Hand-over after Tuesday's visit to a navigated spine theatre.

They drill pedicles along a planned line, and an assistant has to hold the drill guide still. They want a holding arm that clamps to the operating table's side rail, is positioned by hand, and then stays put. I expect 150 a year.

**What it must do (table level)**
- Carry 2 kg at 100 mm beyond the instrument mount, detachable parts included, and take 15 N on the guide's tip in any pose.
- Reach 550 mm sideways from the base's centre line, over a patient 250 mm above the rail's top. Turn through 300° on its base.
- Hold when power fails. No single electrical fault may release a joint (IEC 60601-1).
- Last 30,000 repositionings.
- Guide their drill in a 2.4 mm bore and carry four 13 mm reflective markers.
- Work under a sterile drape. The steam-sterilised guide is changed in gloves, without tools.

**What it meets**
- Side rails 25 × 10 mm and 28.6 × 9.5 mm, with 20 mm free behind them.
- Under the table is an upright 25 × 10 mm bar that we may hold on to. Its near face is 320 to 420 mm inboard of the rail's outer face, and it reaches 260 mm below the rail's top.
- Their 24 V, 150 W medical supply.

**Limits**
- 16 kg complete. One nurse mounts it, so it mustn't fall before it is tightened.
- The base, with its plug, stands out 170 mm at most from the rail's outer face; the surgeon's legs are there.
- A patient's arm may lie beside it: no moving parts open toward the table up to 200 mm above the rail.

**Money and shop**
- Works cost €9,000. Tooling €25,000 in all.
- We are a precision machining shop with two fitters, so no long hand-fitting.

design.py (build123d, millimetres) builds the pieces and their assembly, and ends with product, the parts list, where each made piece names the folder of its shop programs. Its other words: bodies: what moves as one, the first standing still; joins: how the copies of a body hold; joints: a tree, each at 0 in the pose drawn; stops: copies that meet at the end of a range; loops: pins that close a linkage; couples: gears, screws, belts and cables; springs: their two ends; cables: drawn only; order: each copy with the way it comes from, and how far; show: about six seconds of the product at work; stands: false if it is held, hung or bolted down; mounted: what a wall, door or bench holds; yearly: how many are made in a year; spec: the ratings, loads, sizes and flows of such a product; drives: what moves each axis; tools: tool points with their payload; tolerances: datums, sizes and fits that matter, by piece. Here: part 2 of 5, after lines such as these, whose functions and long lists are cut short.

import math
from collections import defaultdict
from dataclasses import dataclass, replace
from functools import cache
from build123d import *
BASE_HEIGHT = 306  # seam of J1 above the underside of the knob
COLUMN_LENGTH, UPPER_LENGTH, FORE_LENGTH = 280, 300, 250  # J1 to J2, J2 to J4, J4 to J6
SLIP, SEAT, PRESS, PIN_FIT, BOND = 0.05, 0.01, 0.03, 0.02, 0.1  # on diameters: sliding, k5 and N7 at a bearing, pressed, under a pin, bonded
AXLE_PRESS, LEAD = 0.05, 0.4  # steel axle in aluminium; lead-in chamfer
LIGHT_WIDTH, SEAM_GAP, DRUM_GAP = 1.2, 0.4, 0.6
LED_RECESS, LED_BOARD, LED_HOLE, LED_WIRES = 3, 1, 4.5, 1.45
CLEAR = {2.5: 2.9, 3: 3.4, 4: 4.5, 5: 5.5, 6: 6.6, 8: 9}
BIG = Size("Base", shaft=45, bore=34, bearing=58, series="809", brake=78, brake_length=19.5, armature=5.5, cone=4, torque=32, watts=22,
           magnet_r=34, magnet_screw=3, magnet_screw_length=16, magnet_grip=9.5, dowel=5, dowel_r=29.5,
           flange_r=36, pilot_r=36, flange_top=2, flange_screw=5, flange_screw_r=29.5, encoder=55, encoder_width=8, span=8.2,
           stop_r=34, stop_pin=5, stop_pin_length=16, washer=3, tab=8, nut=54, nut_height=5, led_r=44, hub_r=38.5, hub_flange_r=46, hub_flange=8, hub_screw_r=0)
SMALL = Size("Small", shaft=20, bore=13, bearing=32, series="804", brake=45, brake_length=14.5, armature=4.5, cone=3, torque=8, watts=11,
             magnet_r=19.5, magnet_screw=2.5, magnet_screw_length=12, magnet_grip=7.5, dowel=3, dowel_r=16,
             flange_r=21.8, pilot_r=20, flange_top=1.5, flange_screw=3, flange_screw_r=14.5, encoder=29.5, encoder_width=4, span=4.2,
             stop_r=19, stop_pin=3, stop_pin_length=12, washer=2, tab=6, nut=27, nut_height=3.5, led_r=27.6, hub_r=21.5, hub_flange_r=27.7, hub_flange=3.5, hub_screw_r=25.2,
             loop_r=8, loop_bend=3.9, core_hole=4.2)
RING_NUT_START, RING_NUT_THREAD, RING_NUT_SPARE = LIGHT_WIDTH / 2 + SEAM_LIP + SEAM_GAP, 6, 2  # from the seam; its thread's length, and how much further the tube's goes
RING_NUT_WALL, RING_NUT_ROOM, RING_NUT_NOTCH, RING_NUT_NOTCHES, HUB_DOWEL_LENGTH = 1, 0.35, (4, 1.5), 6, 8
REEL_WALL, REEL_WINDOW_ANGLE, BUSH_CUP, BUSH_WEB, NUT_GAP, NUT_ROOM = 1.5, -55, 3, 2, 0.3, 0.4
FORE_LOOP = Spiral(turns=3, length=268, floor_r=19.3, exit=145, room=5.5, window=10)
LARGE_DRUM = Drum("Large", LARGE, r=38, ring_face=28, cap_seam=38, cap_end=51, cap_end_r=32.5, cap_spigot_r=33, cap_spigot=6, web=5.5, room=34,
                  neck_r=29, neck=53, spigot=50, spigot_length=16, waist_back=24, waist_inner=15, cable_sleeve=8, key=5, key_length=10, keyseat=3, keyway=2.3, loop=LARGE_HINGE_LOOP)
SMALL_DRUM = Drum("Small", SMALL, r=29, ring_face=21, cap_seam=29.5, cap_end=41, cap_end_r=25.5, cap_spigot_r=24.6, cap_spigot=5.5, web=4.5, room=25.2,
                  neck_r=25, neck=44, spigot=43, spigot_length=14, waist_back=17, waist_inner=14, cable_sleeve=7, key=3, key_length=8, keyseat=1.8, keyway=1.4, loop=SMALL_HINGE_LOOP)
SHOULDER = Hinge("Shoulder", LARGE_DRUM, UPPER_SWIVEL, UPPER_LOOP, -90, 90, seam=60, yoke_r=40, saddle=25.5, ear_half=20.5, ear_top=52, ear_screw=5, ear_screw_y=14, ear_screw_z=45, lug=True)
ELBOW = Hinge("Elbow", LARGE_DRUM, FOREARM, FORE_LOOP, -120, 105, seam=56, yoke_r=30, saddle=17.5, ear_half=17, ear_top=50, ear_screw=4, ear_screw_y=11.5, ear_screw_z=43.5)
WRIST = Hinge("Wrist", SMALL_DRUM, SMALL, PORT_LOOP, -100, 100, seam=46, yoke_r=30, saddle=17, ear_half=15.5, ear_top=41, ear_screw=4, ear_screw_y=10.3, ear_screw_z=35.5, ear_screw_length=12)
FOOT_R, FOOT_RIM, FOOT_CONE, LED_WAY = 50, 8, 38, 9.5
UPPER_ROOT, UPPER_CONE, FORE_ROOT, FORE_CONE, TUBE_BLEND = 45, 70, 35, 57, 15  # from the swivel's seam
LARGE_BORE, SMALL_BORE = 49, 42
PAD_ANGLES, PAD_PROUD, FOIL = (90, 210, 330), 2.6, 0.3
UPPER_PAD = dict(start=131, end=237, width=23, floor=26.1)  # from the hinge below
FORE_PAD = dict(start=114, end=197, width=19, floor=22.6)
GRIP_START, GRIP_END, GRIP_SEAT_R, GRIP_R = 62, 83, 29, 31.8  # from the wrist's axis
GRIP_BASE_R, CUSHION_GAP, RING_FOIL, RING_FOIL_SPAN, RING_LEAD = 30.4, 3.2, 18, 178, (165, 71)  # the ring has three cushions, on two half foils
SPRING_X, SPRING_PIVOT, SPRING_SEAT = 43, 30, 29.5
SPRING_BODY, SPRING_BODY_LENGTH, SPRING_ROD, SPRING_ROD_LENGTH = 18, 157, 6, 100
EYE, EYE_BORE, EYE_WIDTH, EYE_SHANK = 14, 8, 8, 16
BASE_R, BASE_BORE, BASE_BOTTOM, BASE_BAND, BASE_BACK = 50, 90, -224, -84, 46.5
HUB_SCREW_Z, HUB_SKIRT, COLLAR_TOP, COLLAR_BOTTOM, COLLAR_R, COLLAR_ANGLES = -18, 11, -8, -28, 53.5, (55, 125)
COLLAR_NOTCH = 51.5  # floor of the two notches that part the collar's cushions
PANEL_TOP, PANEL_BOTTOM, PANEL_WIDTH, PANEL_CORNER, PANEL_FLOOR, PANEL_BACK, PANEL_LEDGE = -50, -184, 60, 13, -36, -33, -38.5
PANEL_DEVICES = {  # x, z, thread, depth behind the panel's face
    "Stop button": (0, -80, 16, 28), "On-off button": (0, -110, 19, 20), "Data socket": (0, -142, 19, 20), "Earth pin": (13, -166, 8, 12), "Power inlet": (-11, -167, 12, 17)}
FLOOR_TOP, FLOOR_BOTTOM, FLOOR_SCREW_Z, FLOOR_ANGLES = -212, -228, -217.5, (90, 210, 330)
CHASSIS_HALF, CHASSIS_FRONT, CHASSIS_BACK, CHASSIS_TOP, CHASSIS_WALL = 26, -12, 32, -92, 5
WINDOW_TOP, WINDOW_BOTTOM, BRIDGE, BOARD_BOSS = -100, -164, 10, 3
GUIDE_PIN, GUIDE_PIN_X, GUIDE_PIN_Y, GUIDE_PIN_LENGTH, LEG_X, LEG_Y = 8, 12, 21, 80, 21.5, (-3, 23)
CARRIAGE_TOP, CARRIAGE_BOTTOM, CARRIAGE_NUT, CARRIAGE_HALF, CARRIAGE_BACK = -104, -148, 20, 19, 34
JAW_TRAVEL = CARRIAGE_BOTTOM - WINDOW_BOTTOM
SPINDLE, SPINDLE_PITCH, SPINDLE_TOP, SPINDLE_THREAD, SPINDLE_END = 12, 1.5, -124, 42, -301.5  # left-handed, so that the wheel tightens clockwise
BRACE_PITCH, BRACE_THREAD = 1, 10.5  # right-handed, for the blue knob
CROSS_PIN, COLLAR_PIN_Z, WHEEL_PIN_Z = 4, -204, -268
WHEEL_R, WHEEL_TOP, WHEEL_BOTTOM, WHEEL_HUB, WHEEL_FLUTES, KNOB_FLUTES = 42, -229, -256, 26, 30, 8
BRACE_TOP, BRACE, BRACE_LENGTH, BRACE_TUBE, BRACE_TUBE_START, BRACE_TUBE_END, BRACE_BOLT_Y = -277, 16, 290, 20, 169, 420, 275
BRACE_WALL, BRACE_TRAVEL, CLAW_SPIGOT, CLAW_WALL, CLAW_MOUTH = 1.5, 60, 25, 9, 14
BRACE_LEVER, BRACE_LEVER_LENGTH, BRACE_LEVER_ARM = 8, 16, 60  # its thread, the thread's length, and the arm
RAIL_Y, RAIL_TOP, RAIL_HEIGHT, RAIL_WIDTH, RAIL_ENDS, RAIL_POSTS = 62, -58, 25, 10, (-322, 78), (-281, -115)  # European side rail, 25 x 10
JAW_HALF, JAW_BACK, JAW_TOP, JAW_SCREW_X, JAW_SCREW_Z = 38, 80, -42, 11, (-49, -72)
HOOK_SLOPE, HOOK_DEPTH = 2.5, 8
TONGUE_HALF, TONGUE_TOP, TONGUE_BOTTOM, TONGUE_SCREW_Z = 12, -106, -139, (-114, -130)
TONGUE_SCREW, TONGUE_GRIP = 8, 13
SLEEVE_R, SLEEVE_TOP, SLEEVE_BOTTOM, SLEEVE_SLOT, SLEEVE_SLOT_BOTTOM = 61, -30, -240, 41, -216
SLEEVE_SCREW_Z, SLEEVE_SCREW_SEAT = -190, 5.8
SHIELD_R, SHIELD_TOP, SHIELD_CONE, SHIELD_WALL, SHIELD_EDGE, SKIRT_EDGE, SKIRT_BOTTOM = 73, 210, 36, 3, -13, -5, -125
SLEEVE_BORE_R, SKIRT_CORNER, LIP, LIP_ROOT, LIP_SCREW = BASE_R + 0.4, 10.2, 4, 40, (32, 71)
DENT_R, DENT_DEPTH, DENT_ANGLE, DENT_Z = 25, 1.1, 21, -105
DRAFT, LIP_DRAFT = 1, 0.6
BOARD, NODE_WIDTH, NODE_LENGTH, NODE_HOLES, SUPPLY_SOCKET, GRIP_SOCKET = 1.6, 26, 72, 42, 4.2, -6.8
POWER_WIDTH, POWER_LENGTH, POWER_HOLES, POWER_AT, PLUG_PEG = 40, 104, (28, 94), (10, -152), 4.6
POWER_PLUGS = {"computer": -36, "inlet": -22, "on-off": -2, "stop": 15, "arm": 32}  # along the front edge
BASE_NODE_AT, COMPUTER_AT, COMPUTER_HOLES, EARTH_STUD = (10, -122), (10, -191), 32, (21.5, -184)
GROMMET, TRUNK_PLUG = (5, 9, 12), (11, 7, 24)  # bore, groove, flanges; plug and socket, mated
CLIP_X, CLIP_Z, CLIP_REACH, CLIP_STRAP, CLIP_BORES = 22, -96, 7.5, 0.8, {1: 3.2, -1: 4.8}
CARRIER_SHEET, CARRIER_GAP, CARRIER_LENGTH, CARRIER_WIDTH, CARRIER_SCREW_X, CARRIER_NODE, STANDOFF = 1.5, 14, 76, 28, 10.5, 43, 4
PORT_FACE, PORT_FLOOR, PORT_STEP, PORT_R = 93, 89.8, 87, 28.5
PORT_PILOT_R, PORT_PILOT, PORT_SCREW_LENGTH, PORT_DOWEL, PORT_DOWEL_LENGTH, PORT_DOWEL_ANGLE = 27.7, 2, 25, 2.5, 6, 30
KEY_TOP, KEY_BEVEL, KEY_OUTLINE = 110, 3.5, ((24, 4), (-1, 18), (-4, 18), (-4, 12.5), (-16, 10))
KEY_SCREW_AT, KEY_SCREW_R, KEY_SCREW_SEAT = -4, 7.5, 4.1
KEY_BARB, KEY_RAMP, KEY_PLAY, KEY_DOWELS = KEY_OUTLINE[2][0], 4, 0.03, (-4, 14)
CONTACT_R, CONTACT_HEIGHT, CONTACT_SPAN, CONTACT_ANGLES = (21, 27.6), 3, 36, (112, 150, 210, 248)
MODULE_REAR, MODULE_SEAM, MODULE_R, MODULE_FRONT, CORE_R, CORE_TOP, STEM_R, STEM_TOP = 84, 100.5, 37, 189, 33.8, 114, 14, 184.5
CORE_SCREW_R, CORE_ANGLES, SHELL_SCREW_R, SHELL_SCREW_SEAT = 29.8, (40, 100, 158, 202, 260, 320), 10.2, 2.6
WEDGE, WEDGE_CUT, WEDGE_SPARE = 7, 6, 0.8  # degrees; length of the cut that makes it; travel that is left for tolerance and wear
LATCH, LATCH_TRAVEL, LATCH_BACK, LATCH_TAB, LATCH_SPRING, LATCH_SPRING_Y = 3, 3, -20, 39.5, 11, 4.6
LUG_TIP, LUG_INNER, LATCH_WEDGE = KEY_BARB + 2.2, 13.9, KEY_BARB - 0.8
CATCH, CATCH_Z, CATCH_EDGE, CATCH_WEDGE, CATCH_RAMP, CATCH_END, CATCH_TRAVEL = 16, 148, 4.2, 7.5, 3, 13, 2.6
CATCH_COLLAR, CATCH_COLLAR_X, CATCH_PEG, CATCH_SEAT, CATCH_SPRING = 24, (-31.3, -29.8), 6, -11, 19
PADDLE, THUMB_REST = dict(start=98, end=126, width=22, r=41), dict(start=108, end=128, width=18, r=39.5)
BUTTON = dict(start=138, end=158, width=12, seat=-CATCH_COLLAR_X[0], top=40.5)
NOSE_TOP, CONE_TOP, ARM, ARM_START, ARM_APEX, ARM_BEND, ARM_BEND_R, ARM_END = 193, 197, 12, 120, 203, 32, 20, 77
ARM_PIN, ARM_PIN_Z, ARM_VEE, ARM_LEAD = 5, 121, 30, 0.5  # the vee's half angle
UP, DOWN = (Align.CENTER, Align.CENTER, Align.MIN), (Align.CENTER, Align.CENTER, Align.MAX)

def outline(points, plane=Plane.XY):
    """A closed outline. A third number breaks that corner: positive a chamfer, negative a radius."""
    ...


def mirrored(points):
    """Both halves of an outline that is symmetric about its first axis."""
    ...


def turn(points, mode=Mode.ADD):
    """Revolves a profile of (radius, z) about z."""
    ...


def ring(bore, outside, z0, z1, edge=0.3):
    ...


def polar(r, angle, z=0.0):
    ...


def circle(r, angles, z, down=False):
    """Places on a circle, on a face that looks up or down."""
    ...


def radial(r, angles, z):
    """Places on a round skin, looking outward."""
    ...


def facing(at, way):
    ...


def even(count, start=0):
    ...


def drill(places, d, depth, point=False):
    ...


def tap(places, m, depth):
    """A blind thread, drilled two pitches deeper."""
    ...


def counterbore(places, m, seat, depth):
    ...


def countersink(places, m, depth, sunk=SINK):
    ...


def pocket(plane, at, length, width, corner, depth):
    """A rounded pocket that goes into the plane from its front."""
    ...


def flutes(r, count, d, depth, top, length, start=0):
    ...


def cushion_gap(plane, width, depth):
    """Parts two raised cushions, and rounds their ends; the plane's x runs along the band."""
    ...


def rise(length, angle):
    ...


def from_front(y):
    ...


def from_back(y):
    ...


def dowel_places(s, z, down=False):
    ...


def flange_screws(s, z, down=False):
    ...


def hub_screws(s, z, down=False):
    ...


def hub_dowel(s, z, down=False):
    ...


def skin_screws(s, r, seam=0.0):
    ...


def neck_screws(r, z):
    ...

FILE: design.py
@cache
def make_node_carrier():
    """A bent U under each neck: the cables run between its legs, a node lies on each."""
    inner, outer = CARRIER_GAP / 2, CARRIER_GAP / 2 + CARRIER_SHEET
    with BuildPart() as part:
        extrude(outline([(outer, -CARRIER_LENGTH), (outer, 0, -2 * CARRIER_SHEET), (-outer, 0, -2 * CARRIER_SHEET), (-outer, -CARRIER_LENGTH), (-inner, -CARRIER_LENGTH),
                         (-inner, -CARRIER_SHEET, -CARRIER_SHEET), (inner, -CARRIER_SHEET, -CARRIER_SHEET), (inner, -CARRIER_LENGTH)], Plane.YZ), CARRIER_WIDTH / 2, both=True)
        drill([Pos(0, 0, 0)], GROMMET[1], CARRIER_SHEET)
        drill(circle(CARRIER_SCREW_X, (0, 180), 0), CLEAR[3], CARRIER_SHEET)
        drill([facing((0, outer, -CARRIER_NODE + z), (0, 1, 0)) for z in (-NODE_HOLES / 2, NODE_HOLES / 2)], 4.2, 2 * outer)
    return part.part


@cache
def make_grommet():
    (bore, groove, flange), t = (d / 2 for d in GROMMET), CARRIER_SHEET
    with BuildPart() as part:
        turn([(bore, t, -0.8), (flange, t, -0.8), (flange, 0), (groove, 0), (groove, -t), (flange, -t), (flange, -2 * t, -0.8), (bore, -2 * t, -0.8)])
    return part.part


@cache
def make_trunk_plug():
    with BuildPart() as part:
        Box(*TRUNK_PLUG, align=(Align.CENTER, Align.MAX, Align.MIN))
    return part.part


@cache
def make_joint_node():
    with BuildPart() as part:
        with BuildSketch():
            RectangleRounded(NODE_LENGTH, NODE_WIDTH, 2)
            with GridLocations(NODE_HOLES, 0, 2, 1):
                Circle(1.35, mode=Mode.SUBTRACT)
        extrude(amount=BOARD)
    return part.part


# ================================================================ column, upper arm, forearm, port
def tube_top(d, z, bore):
    """The end of a tube's profile, where a hinge's spigot goes in."""
    return [(d.neck_r, z, 0.2), (d.spigot / 2, z, LEAD), (d.spigot / 2, z - d.spigot_length - 1), (bore / 2, z - d.spigot_length - 1.5)]


def mouth_thread(seam):
    """Start and end of the thread for a ring nut."""
    return seam + LIGHT_WIDTH / 2 + SEAM_GAP, seam + RING_NUT_START + RING_NUT_THREAD + RING_NUT_SPARE


def tube_mouth(s, seam):
    """The start of a tube's profile, where a swivel's hub goes in."""
    shoulder, (start, end) = seam + s.hub_face + s.hub_flange, mouth_thread(seam)
    mouth = [(s.hub_flange_r, end), (s.ring_nut / 2, end), (s.ring_nut / 2, start, LEAD)] if s.ring_nut else [(s.hub_flange_r, start, LEAD)]
    return [(s.tube_r, shoulder, LEAD), (s.hub_flange_r, shoulder), *mouth]


def hub_holes(s, seam):
    shoulder = seam + s.hub_face + s.hub_flange
    if s.skin_r:
        countersink(skin_screws(s, s.skin_r, seam), 3, 6)
    elif s.ring_nut:
        drill(hub_dowel(s, shoulder, down=True), s.dowel + PIN_FIT, HUB_DOWEL_LENGTH - s.hub_flange + 1, point=True)
    else:
        tap(hub_screws(s, shoulder, down=True), s.magnet_screw, 6)


def pad_plane(pad, angle):
    """On the floor of a pad's recess: z outward, x along the tube."""
    return Plane(origin=polar(pad["floor"], angle, (pad["start"] + pad["end"]) / 2), x_dir=(0, 0, 1), z_dir=polar(1, angle))


def pad_recesses(pad):
    for angle in PAD_ANGLES:
        with BuildSketch(pad_plane(pad, angle)) as recess:
            SlotOverall(pad["end"] - pad["start"] + 0.3, pad["width"] + 0.3)
        extrude(recess.sketch, 6, mode=Mode.SUBTRACT)
        drill([pad_plane(pad, angle).location * Pos(pad_lead(pad), 0, 0)], 3.4, 4)


def pad_lead(pad):
    return (pad["end"] - pad["start"]) / 2 - 9


def spring_pivots(x, z):
    return [facing((side * x, 0, z), (side, 0, 0)) for side in (1, -1)]


@cache
def make_column():
    d, s, top, face = LARGE_DRUM, BIG, COLUMN_LENGTH - LARGE_DRUM.neck, LIGHT_WIDTH / 2
    with BuildPart() as part:
        turn([(s.recess_r, face), (FOOT_R, face), (FOOT_R, FOOT_RIM), (d.neck_r, FOOT_CONE, -2), *tube_top(d, top, LARGE_BORE), (LARGE_BORE / 2, FOOT_CONE), (s.bore / 2, FOOT_CONE),
              (s.bore / 2, -s.flange_bottom), (s.pilot_r, -s.flange_bottom), (s.pilot_r, face + LED_RECESS, LEAD), (s.recess_r, face + LED_RECESS)])
        tap(flange_screws(s, -s.flange_bottom, down=True), s.flange_screw, 11.5)
        drill(dowel_places(s, -s.flange_bottom, down=True), s.dowel + PIN_FIT, 5.5, point=True)
        # way for the light ring's lead
        pocket(Plane.XY.offset(LED_WAY), ((s.bore / 2 + s.led_r - 5) / 2, 0), s.led_r + 5 - s.bore / 2, 4.4, 2.1, LED_WAY - face - LED_RECESS)
        drill(spring_pivots(FOOT_R, SPRING_PIVOT), 18, FOOT_R - SPRING_SEAT)
        tap(spring_pivots(SPRING_SEAT, SPRING_PIVOT), 5, 8.4)
        countersink(neck_screws(d.neck_r, top), 3, 6)
    return part.part


def link_tube(h, d, length, root, cone, bore, pad, reel=0):
    """reel: how far the wide bore goes on past the swivel's shaft"""
    s, top = h.swivel, length - d.neck
    free = h.seam + s.shaft_end + reel
    with BuildPart() as part:
        turn([(h.yoke_r, h.seam + LIGHT_WIDTH / 2 + SEAM_GAP, 0.2), (h.yoke_r, h.seam + root, -TUBE_BLEND), (d.neck_r, h.seam + cone, -TUBE_BLEND), *tube_top(d, top, bore),
              (bore / 2, free + 2 * (s.tube_r - bore / 2)), (s.tube_r, free), *tube_mouth(s, h.seam)])
        hub_holes(s, h.seam)
        pad_recesses(pad)
        countersink(neck_screws(d.neck_r, top), 3, 6)
    return part.part


@cache
def make_upper_arm():
    return link_tube(SHOULDER, LARGE_DRUM, UPPER_LENGTH, UPPER_ROOT, UPPER_CONE, LARGE_BORE, UPPER_PAD)


@cache
def make_forearm():
    return link_tube(ELBOW, SMALL_DRUM, FORE_LENGTH, FORE_ROOT, FORE_CONE, SMALL_BORE, FORE_PAD, FORE_LOOP.floor + FORE_LOOP.room + REEL_WALL)


def grip_pad(pad, tube_r):
    """A rim that follows the tube, and a raised crown; z = 0 lies on the sensor foil."""
    length, width, axis = pad["end"] - pad["start"], pad["width"], -pad["floor"] - FOIL
    with BuildPart() as part:
        for inset, proud, draft in ((0, 0.7, 2), (0.4, PAD_PROUD, 32)):
            with BuildPart():
                with BuildSketch():
                    SlotOverall(length - 2 * inset, width - 2 * inset)
                extrude(amount=7, taper=draft)
                with Locations((0, 0, axis)):
                    Cylinder(tube_r + proud, 2 * length, rotation=(0, 90, 0), mode=Mode.INTERSECT)
    return part.part


def grip_foil(pad):
    with BuildPart() as part:
        with BuildSketch():
            SlotOverall(pad["end"] - pad["start"] - 1, pad["width"] - 1)
        extrude(amount=FOIL)
    return part.part


def port_dowel(z, down=False):
    return circle(SMALL.hub_screw_r, [PORT_DOWEL_ANGLE], z, down)


def key_dowels(z, down=False):
    return [Pos(x, 0, z) * Rot(180 * down, 0, 0) for x in KEY_DOWELS]


def ring_lead():
    return radial(GRIP_SEAT_R, RING_LEAD[:1], RING_LEAD[1])


@cache
def make_port_housing():
    """The six screws of J7's hub pass through it, and end in the port plate."""
    s, seam, pilot = SMALL, WRIST.seam, PORT_PILOT_R - SLIP / 2
    with BuildPart() as part:
        turn([(WRIST.yoke_r, seam + LIGHT_WIDTH / 2 + SEAM_GAP, 0.2), (WRIST.yoke_r, GRIP_START), (GRIP_SEAT_R, GRIP_START), (GRIP_SEAT_R, GRIP_END - PORT_PILOT - 0.1), (pilot, GRIP_END - PORT_PILOT - 0.1),
              (pilot, GRIP_END, 0.3), (s.tube_r, GRIP_END, 0.3), *tube_mouth(s, seam)])
        drill(hub_screws(s, GRIP_END), CLEAR[s.magnet_screw], GRIP_END - seam - s.hub_face - s.hub_flange)
        drill(port_dowel(GRIP_END), PORT_DOWEL - PIN_FIT, PORT_DOWEL_LENGTH / 2 + 1, point=True)
        drill(ring_lead(), 2.2, 8)
    return part.part


@cache
def make_grip_ring():
    inner, middle, width = GRIP_SEAT_R + FOIL, (GRIP_START + GRIP_END) / 2, GRIP_END - GRIP_START - 4
    with BuildPart() as part:
        turn([(inner, middle - width / 2), (GRIP_BASE_R, middle - width / 2), (GRIP_R, middle - width / 2 + 2.5), (GRIP_R, middle + width / 2 - 2.5), (GRIP_BASE_R, middle + width / 2), (inner, middle + width / 2)])
        for angle in PAD_ANGLES:
            add(cushion_gap(Plane(origin=polar(GRIP_SEAT_R - 4, angle, middle), x_dir=polar(1, angle + 90), z_dir=polar(1, angle)), width + 0.4, 8), mode=Mode.SUBTRACT)
        ring(2 * inner, 2 * GRIP_BASE_R, GRIP_START, GRIP_END, edge=0)
    return part.part


def key_screws(z):
    return [Pos(KEY_SCREW_AT, 0) * p for p in circle(KEY_SCREW_R, even(6), z)]


@cache
def make_port_plate():
    inner, floor, skirt = SMALL.tube_r, PORT_FLOOR, GRIP_END - PORT_PILOT
    with BuildPart() as part:
        turn([(0, floor), (inner, floor), (inner, GRIP_END), (PORT_PILOT_R, GRIP_END), (PORT_PILOT_R, skirt, 0.3), (GRIP_SEAT_R, skirt), (GRIP_SEAT_R, GRIP_END), (WRIST.yoke_r, GRIP_END),
              (WRIST.yoke_r, PORT_STEP, 0.8), (PORT_R, PORT_STEP), (PORT_R, PORT_FACE, LEAD), (0, PORT_FACE)])
        tap(hub_screws(SMALL, GRIP_END, down=True), SMALL.magnet_screw, 5.5)
        drill(port_dowel(GRIP_END, down=True), PORT_DOWEL + PIN_FIT, PORT_DOWEL_LENGTH / 2 + 1, point=True)
        drill(key_screws(PORT_FACE), 3, PORT_FACE - floor)
        drill(key_dowels(PORT_FACE), PORT_DOWEL - PIN_FIT, PORT_FACE - floor)
        drill(circle(CONTACT_R[0] + 0.1, (130, 230), PORT_FACE), 3.4, PORT_FACE - floor)  # leads of the contacts
    return part.part


def key_outline(grow=0.0, corner=0.8):
    (tip, shoulder, barb, notch, back) = KEY_OUTLINE
    with BuildSketch() as sketch:
        add(outline(mirrored([(*tip, -2.6), (*shoulder, -2.6), (*barb, -corner), (*notch, -2.6), (*back, -2.6)])))
        if grow:
            offset(amount=grow)
    return sketch.sketch


@cache
def make_port_key():
    roof = lambda x: MODULE_SEAM + LATCH - rise(x - LATCH_WEDGE, WEDGE)
    front, end, floor = KEY_BARB - 2, LUG_TIP + WEDGE_SPARE + 1.6, MODULE_SEAM - 1.2
    with BuildPart() as part:
        extrude(Plane.XY.offset(PORT_FACE) * key_outline(), KEY_TOP - PORT_FACE)
        chamfer(part.edges().group_by(Axis.Z)[-1], 0.7)
        for a, b in key_flanks():
            across = Plane(origin=(a + b) / 2, x_dir=(b - a).cross(Vector(0, 0, 1)), z_dir=a - b)
            extrude(outline([(1, -KEY_BEVEL - 1), (1, 0), (-KEY_BEVEL, 0)], across), 2 * KEY_OUTLINE[0][0], both=True, mode=Mode.SUBTRACT)
        for side in (1, -1):  # in each barb a groove for the latch's wedge, and a ramp that pushes the latch aside
            barb = from_front(side * (LUG_INNER - 0.3))
            extrude(outline([(front, floor), (end, floor, -1.6), (end, roof(end), -1.6), (front, roof(front))], barb), -side * 6, mode=Mode.SUBTRACT)
            extrude(outline([(front, KEY_TOP - KEY_RAMP - 2), (KEY_BARB + KEY_RAMP, KEY_TOP), (front, KEY_TOP)], barb), -side * 6, mode=Mode.SUBTRACT)
        counterbore(key_screws(KEY_TOP), 3, KEY_SCREW_SEAT, KEY_TOP - PORT_FACE)
        drill(key_dowels(PORT_FACE, down=True), PORT_DOWEL + PIN_FIT, PORT_DOWEL_LENGTH / 2 + 1, point=True)
    return part.part


def key_flanks():
    """The top edges of the arrow's head, which are bevelled."""
    corners = [Vector(x, side * y, KEY_TOP) for side, order in ((-1, -1), (1, 1)) for x, y in KEY_OUTLINE[:2][::order]]
    return list(zip(corners, corners[1:]))


@cache
def contact_block(height, pads):
    inner, outer = CONTACT_R
    with BuildPart() as part:
        revolve(outline([(inner, 0), (outer, 0), (outer, height), (inner, height)], Plane.XZ.rotated((0, 0, -CONTACT_SPAN / 2))), Axis.Z, CONTACT_SPAN)
        if pads:
            drill([*circle(inner + 2, (-12, -4, 4, 12), CONTACT_HEIGHT), *circle(outer - 2, (-14, -7, 0, 7, 14), CONTACT_HEIGHT)], 1.6, 0.2)
    return part.part


# ================================================================ gas springs
@cache
def make_gas_spring_eye():
    with BuildPart() as part:
        Cylinder(EYE / 2, EYE_WIDTH, rotation=(0, 90, 0))
        Cylinder(5.5, EYE_SHANK, align=UP)
        for side in (1, -1):
            with Locations((side * EYE_WIDTH, 0, 0)):
                Box(EYE_WIDTH, 2 * EYE, 18, mode=Mode.SUBTRACT)
        Cylinder((EYE_BORE + SLIP) / 2, 2 * EYE, rotation=(0, 90, 0), mode=Mode.SUBTRACT)
        drill([Pos(0, 0, EYE_SHANK)], 6, 7)
    return part.part


@cache
def make_gas_spring_body():
    top = EYE_SHANK + SPRING_BODY_LENGTH
    with BuildPart() as part:
        turn([(0, EYE_SHANK - 6), (3, EYE_SHANK - 6), (3, EYE_SHANK), (SPRING_BODY / 2, EYE_SHANK, -2.5), (SPRING_BODY / 2, top, -2), ((SPRING_ROD + 0.1) / 2, top),
              ((SPRING_ROD + 0.1) / 2, top - SPRING_ROD_LENGTH), (0, top - SPRING_ROD_LENGTH)])
    return part.part


@cache
def make_gas_spring_rod():
    with BuildPart() as part:
        turn([(0, EYE_SHANK - 6), (SPRING_ROD / 2, EYE_SHANK - 6), (SPRING_ROD / 2, EYE_SHANK + SPRING_ROD_LENGTH), (0, EYE_SHANK + SPRING_ROD_LENGTH)])
    return part.part


def pivot_bush(seat):
    """The eye turns on it; the screw clamps it, not the eye."""
    collar, top = SPRING_X - EYE_WIDTH / 2 - seat - 0.1, SPRING_X + EYE_WIDTH / 2 - seat + 0.1
    with BuildPart() as part:
        turn([(2.6, 0), (6, 0, 0.3), (6, collar, 0.3), (EYE_BORE / 2, collar), (EYE_BORE / 2, top, 0.3), (2.6, top)])
    return part.part


# ================================================================ base
def jaw_screws(y):
    return [facing((x, y, z), (0, 1, 0)) for x in (-JAW_SCREW_X, JAW_SCREW_X) for z in JAW_SCREW_Z]


def panel_window(y, inset, depth):
    pocket(from_front(y), (0, (PANEL_TOP + PANEL_BOTTOM) / 2), PANEL_WIDTH - 2 * inset, PANEL_TOP - PANEL_BOTTOM - 2 * inset, PANEL_CORNER - inset, depth)

def sleeve_screws(r):
    return radial(r, (60, 120), SLEEVE_SCREW_Z)


@cache
def make_base_housing():
    s, top = BIG, -LIGHT_WIDTH / 2 - SEAM_GAP
    shoulder = -s.hub_face - s.hub_flange
    with BuildPart() as part:
        turn([(BASE_R, top, 0.2), (BASE_R, BASE_BOTTOM, 0.2), (BASE_BORE / 2, BASE_BOTTOM, LEAD), (BASE_BORE / 2, BASE_BAND - 6), (s.hub_r + 0.5, BASE_BAND), (s.hub_r + 0.5, shoulder, LEAD),
              (s.hub_flange_r, shoulder), (s.hub_flange_r, top, LEAD)])
        panel_window(-BASE_R, -BOND, BASE_R + PANEL_LEDGE)
        panel_window(-BASE_R, 3 - BOND, BASE_R - 22)
        # seat of the fixed jaw, and the moving jaw's slot
        with Locations((0, BASE_BACK, JAW_TOP + 1)):
            Box(2 * BASE_R, 10, JAW_TOP + 1 - BASE_BAND, align=(Align.CENTER, Align.MIN, Align.MAX), mode=Mode.SUBTRACT)
        drill(jaw_screws(BASE_BACK), 6, 12)
        low, high = TONGUE_BOTTOM - JAW_TRAVEL - 3, TONGUE_TOP + 3
        pocket(from_back(BASE_R), (0, (low + high) / 2), 2 * TONGUE_HALF + 2, high - low, 3.2, 10)
        countersink(radial(BASE_R, even(6), HUB_SCREW_Z), 4, 6)
        countersink(radial(BASE_R, FLOOR_ANGLES, FLOOR_SCREW_Z), 4, 7)
        drill(sleeve_screws(BASE_R), 4, 7)
    return part.part


@cache
def make_collar():
    with BuildPart() as part:
        turn([(BASE_R + 0.1, COLLAR_TOP, LEAD), (COLLAR_R, COLLAR_TOP, -1.8), (COLLAR_R, COLLAR_BOTTOM, -1.8), (BASE_R + 0.1, COLLAR_BOTTOM, LEAD)])
        for side in (1, -1):
            add(cushion_gap(Plane(origin=(side * COLLAR_NOTCH, 0, (COLLAR_TOP + COLLAR_BOTTOM) / 2), x_dir=(0, 1, 0), z_dir=(side, 0, 0)), COLLAR_TOP - COLLAR_BOTTOM + 1, 4), mode=Mode.SUBTRACT)
        drill(radial(COLLAR_R, COLLAR_ANGLES, COLLAR_BOTTOM + 4), 3, 5)
    return part.part


def device_place(name):
    x, z = PANEL_DEVICES[name][:2]
    return Plane(origin=(x, PANEL_FLOOR, z), x_dir=(1, 0, 0), z_dir=(0, -1, 0)).location


@cache
def make_panel():
    middle, height = (PANEL_TOP + PANEL_BOTTOM) / 2, PANEL_TOP - PANEL_BOTTOM
    with BuildPart() as part:
        for y, inset in ((PANEL_BACK, 3), (PANEL_LEDGE, 0)):
            with BuildSketch(from_front(y)):
                with Locations((0, middle)):
                    RectangleRounded(PANEL_WIDTH - 2 * inset, height - 2 * inset, PANEL_CORNER - inset)
            extrude(amount=BASE_R + y)
        Cylinder(BASE_R, -2 * BASE_BOTTOM, mode=Mode.INTERSECT)
        panel_window(-BASE_R, 5, BASE_R + PANEL_FLOOR)
        for name, (_, _, thread, _) in PANEL_DEVICES.items():
            drill([device_place(name)], thread + 0.5, PANEL_BACK - PANEL_FLOOR)
    return part.part


def panel_device(name, front):
    """A threaded barrel behind the panel's face, and its front of (radius, z)."""
    _, _, thread, depth = PANEL_DEVICES[name]
    with BuildPart() as part:
        turn([(0, -depth), (thread / 2, -depth, 0.5), (thread / 2, 0), *front])
    return part.part


@cache
def make_stop_mushroom():
    with BuildPart() as part:
        turn([(0, 1), (4.95, 1), (4.95, 14), (11, 14), (13.5, 17), (13.5, 25, -3), (0, 26)])
    return part.part


@cache
def make_power_plug():
    with BuildPart() as part:
        turn([(0, -5), (3.95, -5), (3.95, 3), (6.5, 3, 0.5), (6.5, 22), (7, 23), (7, 50, 1), (0, 50)])
        with Locations(facing((0, 0, 31), (0, -1, 0))):
            Cylinder(6.5, 18, align=UP)
            Cone(6.5, 4, 34, align=UP)
    return part.part


def leg_screws(z, down=False):
    return [Pos(x, y, z) * Rot(180 * down, 0, 0) for x in (-LEG_X, LEG_X) for y in LEG_Y]


@cache
def make_base_floor():
    spigot = (BASE_BORE - SLIP) / 2
    with BuildPart() as part:
        turn([(7, FLOOR_TOP, LEAD), (spigot, FLOOR_TOP, LEAD), (spigot, BASE_BOTTOM), (BASE_R, BASE_BOTTOM), (BASE_R, FLOOR_BOTTOM, 2), (7, FLOOR_BOTTOM, LEAD)])
        tap(radial(BASE_BORE / 2, FLOOR_ANGLES, FLOOR_SCREW_Z), 4, 9)
        counterbore(leg_screws(FLOOR_BOTTOM, down=True), 4, 8, FLOOR_TOP - FLOOR_BOTTOM)
    return part.part


@cache
def make_spindle_bush():
    with BuildPart() as part:
        turn([((SPINDLE + SLIP) / 2, 2, 0.3), (11, 2), (11, 0), (7 + PRESS / 2, 0), (7 + PRESS / 2, -15, 0.3), ((SPINDLE + SLIP) / 2, -15, 0.3)])
    return part.part


def board_frame(side, at):
    """On the bosses at one side of the chassis: z outward, x upward."""
    return Plane(origin=(side * (CHASSIS_HALF + BOARD_BOSS), *at), x_dir=(0, 0, 1), z_dir=(side, 0, 0)).location


def power_screws():
    return [Pos(x * POWER_HOLES[1] / 2, y * POWER_HOLES[0] / 2) for x in (-1, 1) for y in (-1, 1)]


def node_screws():
    return [Pos(x * NODE_HOLES / 2, 0) for x in (-1, 1)]


def computer_screws():
    return [Pos(x * COMPUTER_HOLES / 2, 0) for x in (-1, 1)]


def board_bosses():
    return [frame * p for frame, places in ((board_frame(1, POWER_AT), power_screws()), (board_frame(-1, BASE_NODE_AT), node_screws()), (board_frame(-1, COMPUTER_AT), computer_screws())) for p in places]


def earth_stud(lift):
    return facing((EARTH_STUD[0], CHASSIS_FRONT - lift, EARTH_STUD[1]), (0, -1, 0))


def clip_place(side):
    return Plane(origin=(side * CLIP_X, CHASSIS_FRONT, CLIP_Z), x_dir=(-side, 0, 0), z_dir=(0, -1, 0)).location


@cache
def cable_clip(bore):
    """Grips the cables below J1, so that its twist doesn't reach their plugs."""
    with BuildPart() as part:
        with BuildSketch(Plane.XZ):
            with Locations((-3.2, 0)):
                Rectangle(CLIP_REACH + 3.2, 2 * CLIP_STRAP, align=(Align.MIN, Align.MIN))
            with Locations((CLIP_REACH, bore / 2 + CLIP_STRAP)):
                Circle(bore / 2 + CLIP_STRAP - 0.05)
                Circle(bore / 2, mode=Mode.SUBTRACT)
        extrude(amount=3.2, both=True)
        drill([Pos(0, 0, 2 * CLIP_STRAP)], CLEAR[3], 2 * CLIP_STRAP)
    return part.part


def guide_pins(z):
    return [Pos(x, GUIDE_PIN_Y, z) for x in (-GUIDE_PIN_X, GUIDE_PIN_X)]


@cache
def make_chassis():
    """Guides the clamp's carriage and carries the boards."""
    depth, legs = CHASSIS_BACK - CHASSIS_FRONT, WINDOW_BOTTOM - BRIDGE
    with BuildPart() as part:
        with Locations((0, CHASSIS_FRONT, FLOOR_TOP)):
            Box(2 * CHASSIS_HALF, depth, CHASSIS_TOP - FLOOR_TOP, align=(Align.CENTER, Align.MIN, Align.MIN))
        with BuildSketch(Plane.XY.offset(WINDOW_TOP)):  # a shoe that leans on the housing when the jaw is tight
            Rectangle(2 * CHASSIS_HALF, BASE_R, align=(Align.CENTER, Align.MIN))
            Circle((BASE_BORE - BOND) / 2, mode=Mode.INTERSECT)
        extrude(amount=CHASSIS_TOP - WINDOW_TOP)
        with Locations(*board_bosses()):
            Cylinder(3, BOARD_BOSS, align=DOWN)
        pocket(from_front(CHASSIS_FRONT), (0, (WINDOW_TOP + WINDOW_BOTTOM) / 2), 2 * (CHASSIS_HALF - CHASSIS_WALL), WINDOW_TOP - WINDOW_BOTTOM, 5.2, depth)
        pocket(from_front(CHASSIS_FRONT), (0, FLOOR_TOP), 2 * LEG_X - 9, 2 * (legs - FLOOR_TOP), 6.2, depth)
        drill(guide_pins(CHASSIS_TOP), GUIDE_PIN - PIN_FIT, CHASSIS_TOP - legs + 7)
        drill([Pos(0, 0, WINDOW_BOTTOM)], SPINDLE + 1, BRIDGE)
        tap(leg_screws(FLOOR_TOP, down=True), 4, 9)
        tap(board_bosses(), 2.5, 5)
        tap([earth_stud(0), *map(clip_place, CLIP_BORES)], 3, 6)
    return part.part


def tongue_screws(y):
    return [facing((0, y, z), (0, 1, 0)) for z in TONGUE_SCREW_Z]


@cache
def make_carriage():
    """The spindle's nut, sliding on two pins."""
    front = GUIDE_PIN_Y - 7
    with BuildPart() as part:
        extrude(outline([(-CARRIAGE_HALF + 3.5, CARRIAGE_BOTTOM), (CARRIAGE_HALF - 3.5, CARRIAGE_BOTTOM), (CARRIAGE_HALF, CARRIAGE_BOTTOM + 3.5), (CARRIAGE_HALF, CARRIAGE_TOP), (-CARRIAGE_HALF, CARRIAGE_TOP),
                         (-CARRIAGE_HALF, CARRIAGE_BOTTOM + 3.5)], from_front(CARRIAGE_BACK)), CARRIAGE_BACK - front)
        with BuildSketch(Plane.XY.offset(CARRIAGE_BOTTOM)):
            Circle(10)
            add(outline([(10, 0), (10, front, -5.2), (15.3, front), (15.3, front + 1), (-15.3, front + 1), (-15.3, front), (-10, front, -5.2), (-10, 0)]))
        extrude(amount=CARRIAGE_NUT)
        drill([Pos(0, 0, CARRIAGE_BOTTOM + CARRIAGE_NUT)], SPINDLE, CARRIAGE_NUT)
        drill(guide_pins(CARRIAGE_TOP), GUIDE_PIN + 0.03, CARRIAGE_TOP - CARRIAGE_BOTTOM)
        tap(tongue_screws(CARRIAGE_BACK), TONGUE_SCREW, 14)
    return part.part


def jaw_groove(edge, way, slope):
    """The slope for one edge of the rail, which draws rails 9 to 10 thick against the fixed jaw."""
    foot = RAIL_Y + RAIL_WIDTH - 2
    return [(foot, edge + way), (foot + slope, edge + way * (1 - slope))]


def lip_screws(z):
    return [Pos(side * LIP_SCREW[0], LIP_SCREW[1], z) for side in (1, -1)]


def lip_face(z, way):
    """A drafted face of the shield's lip, at height z under its screws. The fixed jaw's top leans with it."""
    lean = rise(way, LIP_DRAFT)
    return Plane(origin=(0, 0, z - lean * LIP_SCREW[1]), x_dir=(1, 0, 0), z_dir=(0, -lean, 1))


@cache
def make_fixed_jaw():
    """Its hook has an upright lip, so that the arm hangs on the rail before the wheel is tightened."""
    top, bottom, groove, hook = JAW_TOP + 1, RAIL_TOP - RAIL_HEIGHT + 3, jaw_groove(RAIL_TOP, 1, HOOK_SLOPE), RAIL_TOP - HOOK_DEPTH
    with BuildPart() as part:
        extrude(outline([(BASE_BACK, top), (BASE_BACK, bottom), (RAIL_Y, bottom), (RAIL_Y, RAIL_TOP + 1), *groove, (groove[1][0], hook, 1), (JAW_BACK, hook), (JAW_BACK, top)], Plane.YZ), JAW_HALF, both=True)
        counterbore(jaw_screws(JAW_BACK), 6, JAW_BACK - BASE_BACK - 8, JAW_BACK - BASE_BACK)
        tap(lip_screws(top), 4, 9)
        split(bisect_by=lip_face(JAW_TOP, 1), keep=Keep.BOTTOM)
    return part.part


@cache
def make_moving_jaw():
    edge, front = RAIL_TOP - RAIL_HEIGHT, BASE_R + 1
    with BuildPart() as part:
        extrude(outline([(front, edge - 1), *jaw_groove(edge, -1, 5), (JAW_BACK, edge + 4), (JAW_BACK, edge - 12), (front, edge - 12)], Plane.YZ), JAW_HALF, both=True)
        half = [(TONGUE_HALF + 6, edge - 11), (TONGUE_HALF + 6, edge - 12), (TONGUE_HALF, edge - 12, -5.2), (TONGUE_HALF, TONGUE_BOTTOM)]
        extrude(outline([*half, *((-x, *rest) for x, *rest in reversed(half))], from_front(RAIL_Y + 2)), RAIL_Y + 2 - front)
        with Locations((0, front, TONGUE_TOP)):
            Box(2 * TONGUE_HALF, front - CARRIAGE_BACK, TONGUE_TOP - TONGUE_BOTTOM, align=(Align.CENTER, Align.MAX, Align.MAX))
        counterbore(tongue_screws(RAIL_Y + 2), TONGUE_SCREW, RAIL_Y + 2 - CARRIAGE_BACK - TONGUE_GRIP, RAIL_Y + 2 - CARRIAGE_BACK)
    return part.part


def cross_hole(z, r, fit=PIN_FIT):
    drill([facing((r, 0, z), (1, 0, 0))], CROSS_PIN + fit, 2 * r)


@cache
def make_spindle():
    with BuildPart() as part:
        turn([(0, SPINDLE_TOP), (SPINDLE / 2, SPINDLE_TOP, 1), (SPINDLE / 2, SPINDLE_END, 0.7), (0, SPINDLE_END)])
        for z in (COLLAR_PIN_Z, WHEEL_PIN_Z):
            cross_hole(z, SPINDLE / 2, -PIN_FIT)
    return part.part


@cache
def make_thrust_collar():
    with BuildPart() as part:
        ring(SPINDLE + 0.03, 22, FLOOR_TOP + 2, COLLAR_PIN_Z + 6, LEAD)
        cross_hole(COLLAR_PIN_Z, 11)
    return part.part


@cache
def make_hand_wheel():
    bore, hub = (SPINDLE + 0.03) / 2, WHEEL_HUB / 2
    with BuildPart() as part:
        turn([(bore, WHEEL_BOTTOM + 6, LEAD), (WHEEL_R - 4, WHEEL_BOTTOM + 6), (WHEEL_R - 4, WHEEL_TOP), (WHEEL_R, WHEEL_TOP), (WHEEL_R, WHEEL_BOTTOM, -3), (hub, WHEEL_BOTTOM, -2),
              (hub, BRACE_TOP, LEAD), (bore, BRACE_TOP, LEAD)])
        flutes(WHEEL_R, WHEEL_FLUTES, 10.6, 0.9, WHEEL_TOP, WHEEL_TOP - WHEEL_BOTTOM, 6)
        cross_hole(WHEEL_PIN_Z, hub)
    return part.part


@cache
def make_clamp_knob():
    """A cap nut on the spindle's end. It clamps the brace's eye against the wheel's hub, which locks the wheel too."""
    top, end, core = BRACE_TOP - BRACE, SPINDLE_END - 1, (SPINDLE - BRACE_PITCH) / 2
    floor = end - 1.7 * BRACE_PITCH
    with BuildPart() as part:
        turn([(SPINDLE / 2, top), (WHEEL_HUB / 2, top, LEAD), (WHEEL_HUB / 2, -BASE_HEIGHT, -3), (0, -BASE_HEIGHT), (0, floor), (core, floor), (core, end), (SPINDLE / 2, end)])
        flutes(WHEEL_HUB / 2, KNOB_FLUTES, 6.6, 1.2, top, top + BASE_HEIGHT)
    return part.part


@cache
def make_brace_bar():
    with BuildPart() as part:
        with BuildSketch(Plane.XY.offset(BRACE_TOP)) as plan:
            Circle(WHEEL_HUB / 2)
            Rectangle(BRACE, BRACE_LENGTH, align=(Align.CENTER, Align.MIN))
            fillet(plan.vertices().filter_by_position(Axis.Y, 1, WHEEL_HUB), 8)
        extrude(amount=-BRACE)
        drill([Pos(0, 0, BRACE_TOP)], SPINDLE + 0.1, BRACE)
        drill([Pos(0, BRACE_BOLT_Y, BRACE_TOP)], BRACE_LEVER, BRACE)
    return part.part


@cache
def make_brace_tube():
    with BuildPart() as part:
        with BuildSketch(from_back(BRACE_TUBE_START)):
            with Locations((0, BRACE_TOP - BRACE - BRACE_WALL + BRACE_TUBE / 2)):
                RectangleRounded(BRACE_TUBE, BRACE_TUBE, BRACE_WALL)
                Rectangle(BRACE_TUBE - 2 * BRACE_WALL, BRACE_TUBE - 2 * BRACE_WALL, mode=Mode.SUBTRACT)
        extrude(amount=BRACE_TUBE_END - BRACE_TUBE_START)
        # slot for the lever that clamps its length, and hole for the claw's screw
        pocket(Plane(under_tube(BRACE_BOLT_Y)), (0, 0), CLEAR[BRACE_LEVER], 2 * BRACE_TRAVEL + BRACE_LEVER, CLEAR[BRACE_LEVER] / 2 - 0.1, 2)
        drill([under_tube(CLAW_SCREW_Y)], CLEAR[5], 2)
    return part.part


def under_tube(y):
    return Pos(0, y, BRACE_TOP - BRACE - BRACE_WALL) * Rot(180, 0, 0)


CLAW_SCREW_Y, CLAW_ROOT = BRACE_TUBE_END - CLAW_SPIGOT / 2, BRACE_TUBE_END + 3
CLAW_END = CLAW_ROOT + 2 * CLAW_WALL + RAIL_WIDTH + 0.4


def claw_screw(y):
    return facing((0, y, BRACE_TOP - BRACE / 2), (0, 1, 0))


@cache
def make_brace_claw():
    """Swings onto an upright bar of 25 x 10 under the table, and is clamped to it."""
    start, near, far, back = BRACE_TUBE_END - CLAW_SPIGOT, CLAW_ROOT + CLAW_WALL, CLAW_END - CLAW_WALL, -RAIL_HEIGHT / 2 - 2.6
    with BuildPart() as part:
        extrude(outline([(-BRACE / 2, start, 1), (BRACE / 2, start, 1), (BRACE / 2, CLAW_ROOT, -2.6), (CLAW_MOUTH, CLAW_ROOT, 1), (CLAW_MOUTH, near, 1), (back, near, -2.6), (back, far, -2.6), (CLAW_MOUTH, far, 1),
                         (CLAW_MOUTH, CLAW_END, -3), (back - CLAW_WALL, CLAW_END, -5), (back - CLAW_WALL, CLAW_ROOT, -5), (-BRACE / 2, CLAW_ROOT, -2.6)], Plane.XY.offset(BRACE_TOP)), -BRACE)
        drill([Pos(0, CLAW_SCREW_Y, BRACE_TOP)], 5, BRACE)
        drill([claw_screw(CLAW_END)], 5, CLAW_WALL)
    return part.part


@cache
def make_side_rail():
    with BuildPart() as part:
        extrude(outline([(RAIL_Y, RAIL_TOP, 1), (RAIL_Y + RAIL_WIDTH, RAIL_TOP, 1), (RAIL_Y + RAIL_WIDTH, RAIL_TOP - RAIL_HEIGHT, 1), (RAIL_Y, RAIL_TOP - RAIL_HEIGHT, 1)], Plane.YZ.offset(RAIL_ENDS[0])), RAIL_ENDS[1] - RAIL_ENDS[0])
        with Locations(*((x, RAIL_Y + RAIL_WIDTH, RAIL_TOP - 4) for x in RAIL_POSTS)):
            Box(20, 36, 10, align=(Align.CENTER, Align.MIN, Align.MAX))
    return part.part


@cache
def make_sleeve():
    inner = SLEEVE_BORE_R
    with BuildPart() as part:
        turn([(inner, SLEEVE_TOP), (SLEEVE_R, SLEEVE_TOP), (SLEEVE_R, SLEEVE_BOTTOM + 9, -14), (SLEEVE_R - 8, SLEEVE_BOTTOM), (WHEEL_R + 2, SLEEVE_BOTTOM), (WHEEL_R + 2, FLOOR_BOTTOM), (inner, FLOOR_BOTTOM)])
        extrude(outline([(-SLEEVE_R, SLEEVE_TOP + 1), (-SLEEVE_R, SLEEVE_TOP), (-SLEEVE_SLOT, SLEEVE_TOP, -14), (-SLEEVE_SLOT, SLEEVE_SLOT_BOTTOM, -24), (SLEEVE_SLOT, SLEEVE_SLOT_BOTTOM, -24),
                         (SLEEVE_SLOT, SLEEVE_TOP, -14), (SLEEVE_R, SLEEVE_TOP), (SLEEVE_R, SLEEVE_TOP + 1)], Plane.XZ), SLEEVE_R + 1, mode=Mode.SUBTRACT)
        extrude(outline([(SKIRT_EDGE - 0.4, 0), (SKIRT_EDGE - 0.4, SKIRT_BOTTOM - 0.4, -SKIRT_CORNER - 0.2), (SLEEVE_R + 1, SKIRT_BOTTOM - 0.4), (SLEEVE_R + 1, 0)], Plane.YZ), SLEEVE_R + 1, both=True, mode=Mode.SUBTRACT)
        pocket(from_back(SLEEVE_R), (0, SKIRT_BOTTOM), 2 * TONGUE_HALF + 4, 2 * (SKIRT_BOTTOM - TONGUE_BOTTOM + JAW_TRAVEL + 3), 3.2, 20)  # the moving jaw's way
        counterbore(sleeve_screws(SLEEVE_R), 4, SLEEVE_SCREW_SEAT, 12)
    return part.part


def shield_skin(solid=False):
    """Round toward the table; its wings run on straight, opening by the mould's draft."""
    outer = [(SLEEVE_R, SKIRT_BOTTOM), (SLEEVE_R, 0, -20), (SHIELD_R, SHIELD_CONE, -20), (SHIELD_R, SHIELD_TOP)]
    inner = [(SHIELD_R - SHIELD_WALL, SHIELD_TOP), (SHIELD_R - SHIELD_WALL, SHIELD_CONE + 0.5, -17), (SLEEVE_R - SHIELD_WALL, 0.5, -23), (SLEEVE_R - SHIELD_WALL, SKIRT_BOTTOM)]
    with BuildPart() as part:
        section = outline(outer + ([(0, SHIELD_TOP), (0, SKIRT_BOTTOM)] if solid else inner), Plane.XZ.rotated((0, 0, DRAFT)))
        revolve(section, Axis.Z, 90 - DRAFT)
        extrude(section, 3 - SHIELD_EDGE, dir=polar(1, DRAFT - 90))
        mirror(about=Plane.YZ)
        with Locations(*circle(SLEEVE_R + DENT_R - DENT_DEPTH, (DENT_ANGLE, 180 - DENT_ANGLE), DENT_Z)):  # finger dents
            Sphere(DENT_R, rotation=(0, 0, 90), mode=Mode.SUBTRACT)
        if solid:
            extrude(outline([(0, 0), (1, SHIELD_EDGE - 3), (-1, SHIELD_EDGE - 3)], Plane.XY.offset(SKIRT_BOTTOM)), SHIELD_TOP - SKIRT_BOTTOM)
    return part.part


def shield_ends():
    """Top and foot lean by the draft."""
    fall = (SHIELD_R + 1 - SHIELD_EDGE) * math.tan(math.radians(DRAFT))
    return extrude(outline([(SHIELD_EDGE, SHIELD_TOP), (SHIELD_EDGE, SKIRT_BOTTOM), (SHIELD_R + 1, SKIRT_BOTTOM + fall), (SHIELD_R + 1, SHIELD_TOP - fall)], Plane.YZ), SHIELD_R + 1, both=True, mode=Mode.PRIVATE)


def jaw_window():
    corners = [(JAW_HALF + 1, LIP_ROOT), (JAW_HALF + 1.5, SLEEVE_R + 3), (-JAW_HALF - 1.5, SLEEVE_R + 3), (-JAW_HALF - 1, LIP_ROOT)]
    return extrude(outline(corners, lip_face(JAW_TOP, 1)), SKIRT_BOTTOM, mode=Mode.PRIVATE)


@cache
def moulded_shield():
    skin, ends, window, root = shield_skin(), shield_ends(), jaw_window(), LIP_ROOT
    with BuildPart() as part:
        add(skin)
        add(ends, mode=Mode.INTERSECT)
        extrude(outline([(SHIELD_EDGE, SHIELD_TOP + 0.5, -35), (SHIELD_EDGE, SLEEVE_TOP + 0.3), (SKIRT_EDGE, SLEEVE_TOP), (SKIRT_EDGE, SKIRT_BOTTOM - 0.2, -SKIRT_CORNER), (2 * SHIELD_R, SKIRT_BOTTOM - 0.2),
                         (2 * SHIELD_R, SHIELD_TOP + 0.5)], Plane.YZ), SHIELD_R + 1, both=True, mode=Mode.INTERSECT)
        add(window, mode=Mode.SUBTRACT)
        with BuildPart():  # the lip lies on the fixed jaw
            extrude(outline([(JAW_HALF + 4.6, root), (JAW_HALF + 4, JAW_BACK - 4, -3), (-JAW_HALF - 4, JAW_BACK - 4, -3), (-JAW_HALF - 4.6, root)], lip_face(JAW_TOP, 1)), 2 * LIP)
            split(bisect_by=lip_face(JAW_TOP + LIP, -1), keep=Keep.BOTTOM)
            Cylinder(SLEEVE_R - 1, -2 * SKIRT_BOTTOM, mode=Mode.SUBTRACT)
    return part.part


@cache
def make_shield():
    with BuildPart() as part:
        add(moulded_shield())
        drill(lip_screws(JAW_TOP + LIP + 1), CLEAR[4], LIP + 2)
    return part.part


@cache
def make_power_board():
    with BuildPart() as part:
        with BuildSketch():
            RectangleRounded(POWER_LENGTH, POWER_WIDTH, 2)
            with Locations(*power_screws()):
                Circle(1.35, mode=Mode.SUBTRACT)
            with Locations(*((x, POWER_WIDTH / 2 - PLUG_PEG) for name, x in POWER_PLUGS.items() if name != "computer")):  # pegs of the Micro-Fit sockets
                Circle(1.5, mode=Mode.SUBTRACT)
        extrude(amount=BOARD)
    return part.part


@cache
def make_computer():
    with BuildPart() as part:
        Box(COMPUTER_HOLES + 8, 36, BOARD, align=UP)
        Box(COMPUTER_HOLES - 8, 32, 7, align=UP)
        drill([Pos(0, 0, BOARD) * p for p in computer_screws()], 2.7, BOARD)
    return part.part


# ================================================================ module
def core_screws(z):
    return circle(CORE_SCREW_R, CORE_ANGLES, z)


def key_pocket(play):
    """The key's outline without its notches, with room for the cutter."""
    tip, shoulder, barb, _, back = KEY_OUTLINE
    with BuildSketch() as sketch:
        add(outline(mirrored([(*tip, -2.6), (*shoulder, -2.6), (barb[0] - 2.5, barb[1], -2.6), (*back, -2.6)])))
        offset(amount=play)
    return sketch.sketch


def spring_room(z, depth):
    for side in (1, -1):
        pocket(Plane.XY.offset(z), (LATCH_BACK - LATCH_SPRING / 2 + 1.5, side * LATCH_SPRING_Y), LATCH_SPRING + 3, 7.2, 1.1, depth)


@cache
def make_module_socket():
    cup = WRIST.yoke_r + 0.2
    with BuildPart() as part:
        turn([(0, PORT_FACE), (cup - 1.4, PORT_FACE), (cup - 1.4, PORT_STEP + 0.5), (cup, PORT_STEP + 0.5), (cup, MODULE_REAR, 0.3), (cup + 1.3, MODULE_REAR), (MODULE_R, MODULE_SEAM - 2, -6), (MODULE_R, MODULE_SEAM), (0, MODULE_SEAM)])
        extrude(Plane.XY.offset(PORT_FACE) * key_pocket(KEY_PLAY), MODULE_SEAM - PORT_FACE, mode=Mode.SUBTRACT)
        with BuildSketch(Plane.XY.offset(PORT_FACE)):  # room for the contacts
            SlotArc(CenterArc((0, 0), sum(CONTACT_R) / 2, 92, 176, mode=Mode.PRIVATE), CONTACT_R[1] - CONTACT_R[0] + 0.8)
        extrude(amount=CONTACT_HEIGHT + 2, mode=Mode.SUBTRACT)
        spring_room(MODULE_SEAM, 1.2)
        with Locations((CORE_R - 1.6, 0, MODULE_SEAM)):
            Box(10, 2 * MODULE_R, MODULE_SEAM - PADDLE["start"] + 0.3, align=(Align.MIN, Align.CENTER, Align.MAX), mode=Mode.SUBTRACT)
        tap(core_screws(MODULE_SEAM), 2.5, 5)
    return part.part


def latch_outline(play=0.0, ahead=0.0, back=LATCH_BACK):
    return outline(mirrored([(LATCH_TAB, 6 + play), (30 + ahead, 6 + play, -3), (3 + ahead, 22 + play, -3), (back, 22 + play, -3)]))


@cache
def make_latch_slide():
    """A frame round the key. It lies on the socket, and its two wedges, under the key's barbs, draw the socket onto the port's face."""
    rear = KEY_OUTLINE[-1][0] - WEDGE_SPARE - 0.4
    with BuildPart() as part:
        with BuildSketch():
            add(latch_outline())
            add(outline(mirrored([(27.6, 4.3, -1.1), (2.6, 18.4, -1.1), (LUG_TIP, 18.4, -1.1), (LUG_TIP, LUG_INNER), (rear, LUG_INNER, -1.1)])), mode=Mode.SUBTRACT)
        extrude(amount=LATCH)
        with Locations(Pos(LATCH_WEDGE, 0, LATCH) * Rot(0, WEDGE, 0) * Pos(WEDGE_CUT / 2 - 1, 0, 0)):
            Box(WEDGE_CUT, 2 * CORE_R, LATCH, align=UP, mode=Mode.SUBTRACT)
    return part.part


def catch_frame():
    """z runs from the button across the holder's arm, x toward the port."""
    return Plane(origin=(0, 0, CATCH_Z), x_dir=(0, 0, -1), z_dir=(1, 0, 0)).location


def catch_wedge():
    """On the face of the catch's wedge, in the catch's own frame."""
    return Pos(CATCH / 2, 0, CATCH_WEDGE) * Rot(0, 90 + WEDGE, 0)


def arm_pin(r):
    return facing((0, r, ARM_PIN_Z), (0, 1, 0))


@cache
def make_module_core():
    with BuildPart() as part:
        turn([(0, MODULE_SEAM), (CORE_R, MODULE_SEAM), (CORE_R, CORE_TOP, 1), (STEM_R, CORE_TOP, -3), (STEM_R, STEM_TOP, LEAD), (0, STEM_TOP)])
        extrude(Plane.XY.offset(MODULE_SEAM) * key_pocket(0.5), KEY_TOP + 0.5 - MODULE_SEAM, mode=Mode.SUBTRACT)  # the socket alone guides the key
        extrude(Plane.XY.offset(MODULE_SEAM) * latch_outline(0.1, WEDGE_SPARE + 0.2, LATCH_BACK - LATCH_TRAVEL), LATCH + 0.2, mode=Mode.SUBTRACT)
        spring_room(MODULE_SEAM + 4.4, 4.4)
        counterbore(core_screws(CORE_TOP), 2.5, 5.5, CORE_TOP - MODULE_SEAM)
        drill([Pos(0, 0, STEM_TOP)], ARM + 0.03, STEM_TOP - MODULE_SEAM)
        drill([arm_pin(STEM_R)], ARM_PIN - PIN_FIT, 2 * STEM_R)
        drill(radial(STEM_R, [180], CATCH_Z), CATCH_SPRING + 1, STEM_R + CATCH_SEAT)
        drill(radial(STEM_R, [180], CATCH_Z), CATCH + 0.03, 2 * STEM_R)
        tap(circle(SHELL_SCREW_R, even(3), STEM_TOP), 2.5, 7)
    return part.part


@cache
def make_holder_catch():
    """The holder's arm passes through its window. Its wedge lies in the arm's notch, and draws the arm's vee onto the cross pin; the button pushes it clear."""
    r, near = (CATCH - PIN_FIT) / 2, -ARM / 2 - CATCH_TRAVEL
    back, front = CATCH_COLLAR_X
    with BuildPart() as part:
        turn([(0, back - 2), (CATCH_PEG / 2, back - 2, 0.3), (CATCH_PEG / 2, back), (CATCH_COLLAR / 2, back, 0.3), (CATCH_COLLAR / 2, front), (r, front), (r, CATCH_END, LEAD), (0, CATCH_END)])
        pocket(Plane.YZ.offset(CATCH / 2), (0, (near + CATCH_EDGE) / 2), ARM + 0.4, CATCH_EDGE - near, 2.1, CATCH)
        extrude(outline([(-CATCH / 2, CATCH_EDGE - CATCH_RAMP), (CATCH_RAMP - CATCH / 2, CATCH_EDGE), (-CATCH / 2, CATCH_EDGE + CATCH_RAMP)], Plane.XZ), CATCH, both=True, mode=Mode.SUBTRACT)
        with Locations(catch_wedge()):
            Box(WEDGE_CUT, CATCH, 3, align=(Align.MIN, Align.CENTER, Align.MIN), mode=Mode.SUBTRACT)
    return part.part


def barrel_patch(patch):
    """A piece of the module's round skin, with its front end running out."""
    r0, r1 = MODULE_R + BOND, patch["r"]
    with BuildPart() as part:
        turn([(r0, patch["start"]), (r1, patch["start"], -1.5), (r1, patch["end"] - 14, -30), (r0 + 1.2, patch["end"]), (r0, patch["end"])])
        with BuildSketch(Plane.YZ):
            with Locations((0, (patch["start"] + patch["end"]) / 2)):
                RectangleRounded(patch["width"], patch["end"] - patch["start"] + 0.4, 3)
        extrude(amount=2 * r1, mode=Mode.INTERSECT)
    return part.part


def button_outline(grow=0.0):
    with BuildSketch(Plane.YZ.offset(-BUTTON["seat"])) as sketch:
        with Locations((0, (BUTTON["start"] + BUTTON["end"]) / 2)):
            RectangleRounded(BUTTON["width"] + 2 * grow, BUTTON["end"] - BUTTON["start"] + 2 * grow, 2 + grow)
    return sketch.sketch

@cache
def make_module_shell():
    inner = CORE_R + 0.25
    with BuildPart() as part:
        turn([(inner, MODULE_SEAM), (MODULE_R, MODULE_SEAM), (MODULE_R, 152, -150), (33.3, 182.5, -4), (23.5, MODULE_FRONT), (ARM / 2 + 0.3, MODULE_FRONT), (ARM / 2 + 0.3, STEM_TOP),
              (22.5, STEM_TOP), (30.6, 180.5), (inner, 152)])
        pocket(Plane.YZ.offset(MODULE_R + 1), (0, MODULE_SEAM), PADDLE["width"] + 1.6, 2 * (PADDLE["end"] + 0.8 - MODULE_SEAM), 3.2, 8)
        extrude(button_outline(0.5), -10, mode=Mode.SUBTRACT)
        counterbore(circle(SHELL_SCREW_R, even(3), MODULE_FRONT), 2.5, SHELL_SCREW_SEAT, MODULE_FRONT - STEM_TOP)
    return part.part


@cache
def make_latch_paddle():
    with BuildPart() as part:
        add(barrel_patch(PADDLE))
        with Locations((LATCH_TAB + 0.1, 0, MODULE_SEAM + LATCH / 2)):
            Box(10, 12.2, LATCH + 0.2, align=(Align.MAX, Align.CENTER, Align.CENTER), mode=Mode.SUBTRACT)
    return part.part


@cache
def make_module_button():
    with BuildPart() as part:
        extrude(outline([(-BUTTON["seat"], BUTTON["start"]), (-BUTTON["top"] + 2, BUTTON["start"]), (-BUTTON["top"], BUTTON["end"], -1), (-BUTTON["seat"], BUTTON["end"])], Plane.XZ), BUTTON["width"] / 2, both=True)
        extrude(button_outline(), -10, mode=Mode.INTERSECT)
        drill([facing((-BUTTON["seat"], 0, CATCH_Z), (1, 0, 0))], CATCH_PEG + 0.2, 2.3)
    return part.part


@cache
def make_thumb_rest():
    """Lies opposite the paddle, for the hand that squeezes it."""
    return barrel_patch(THUMB_REST)
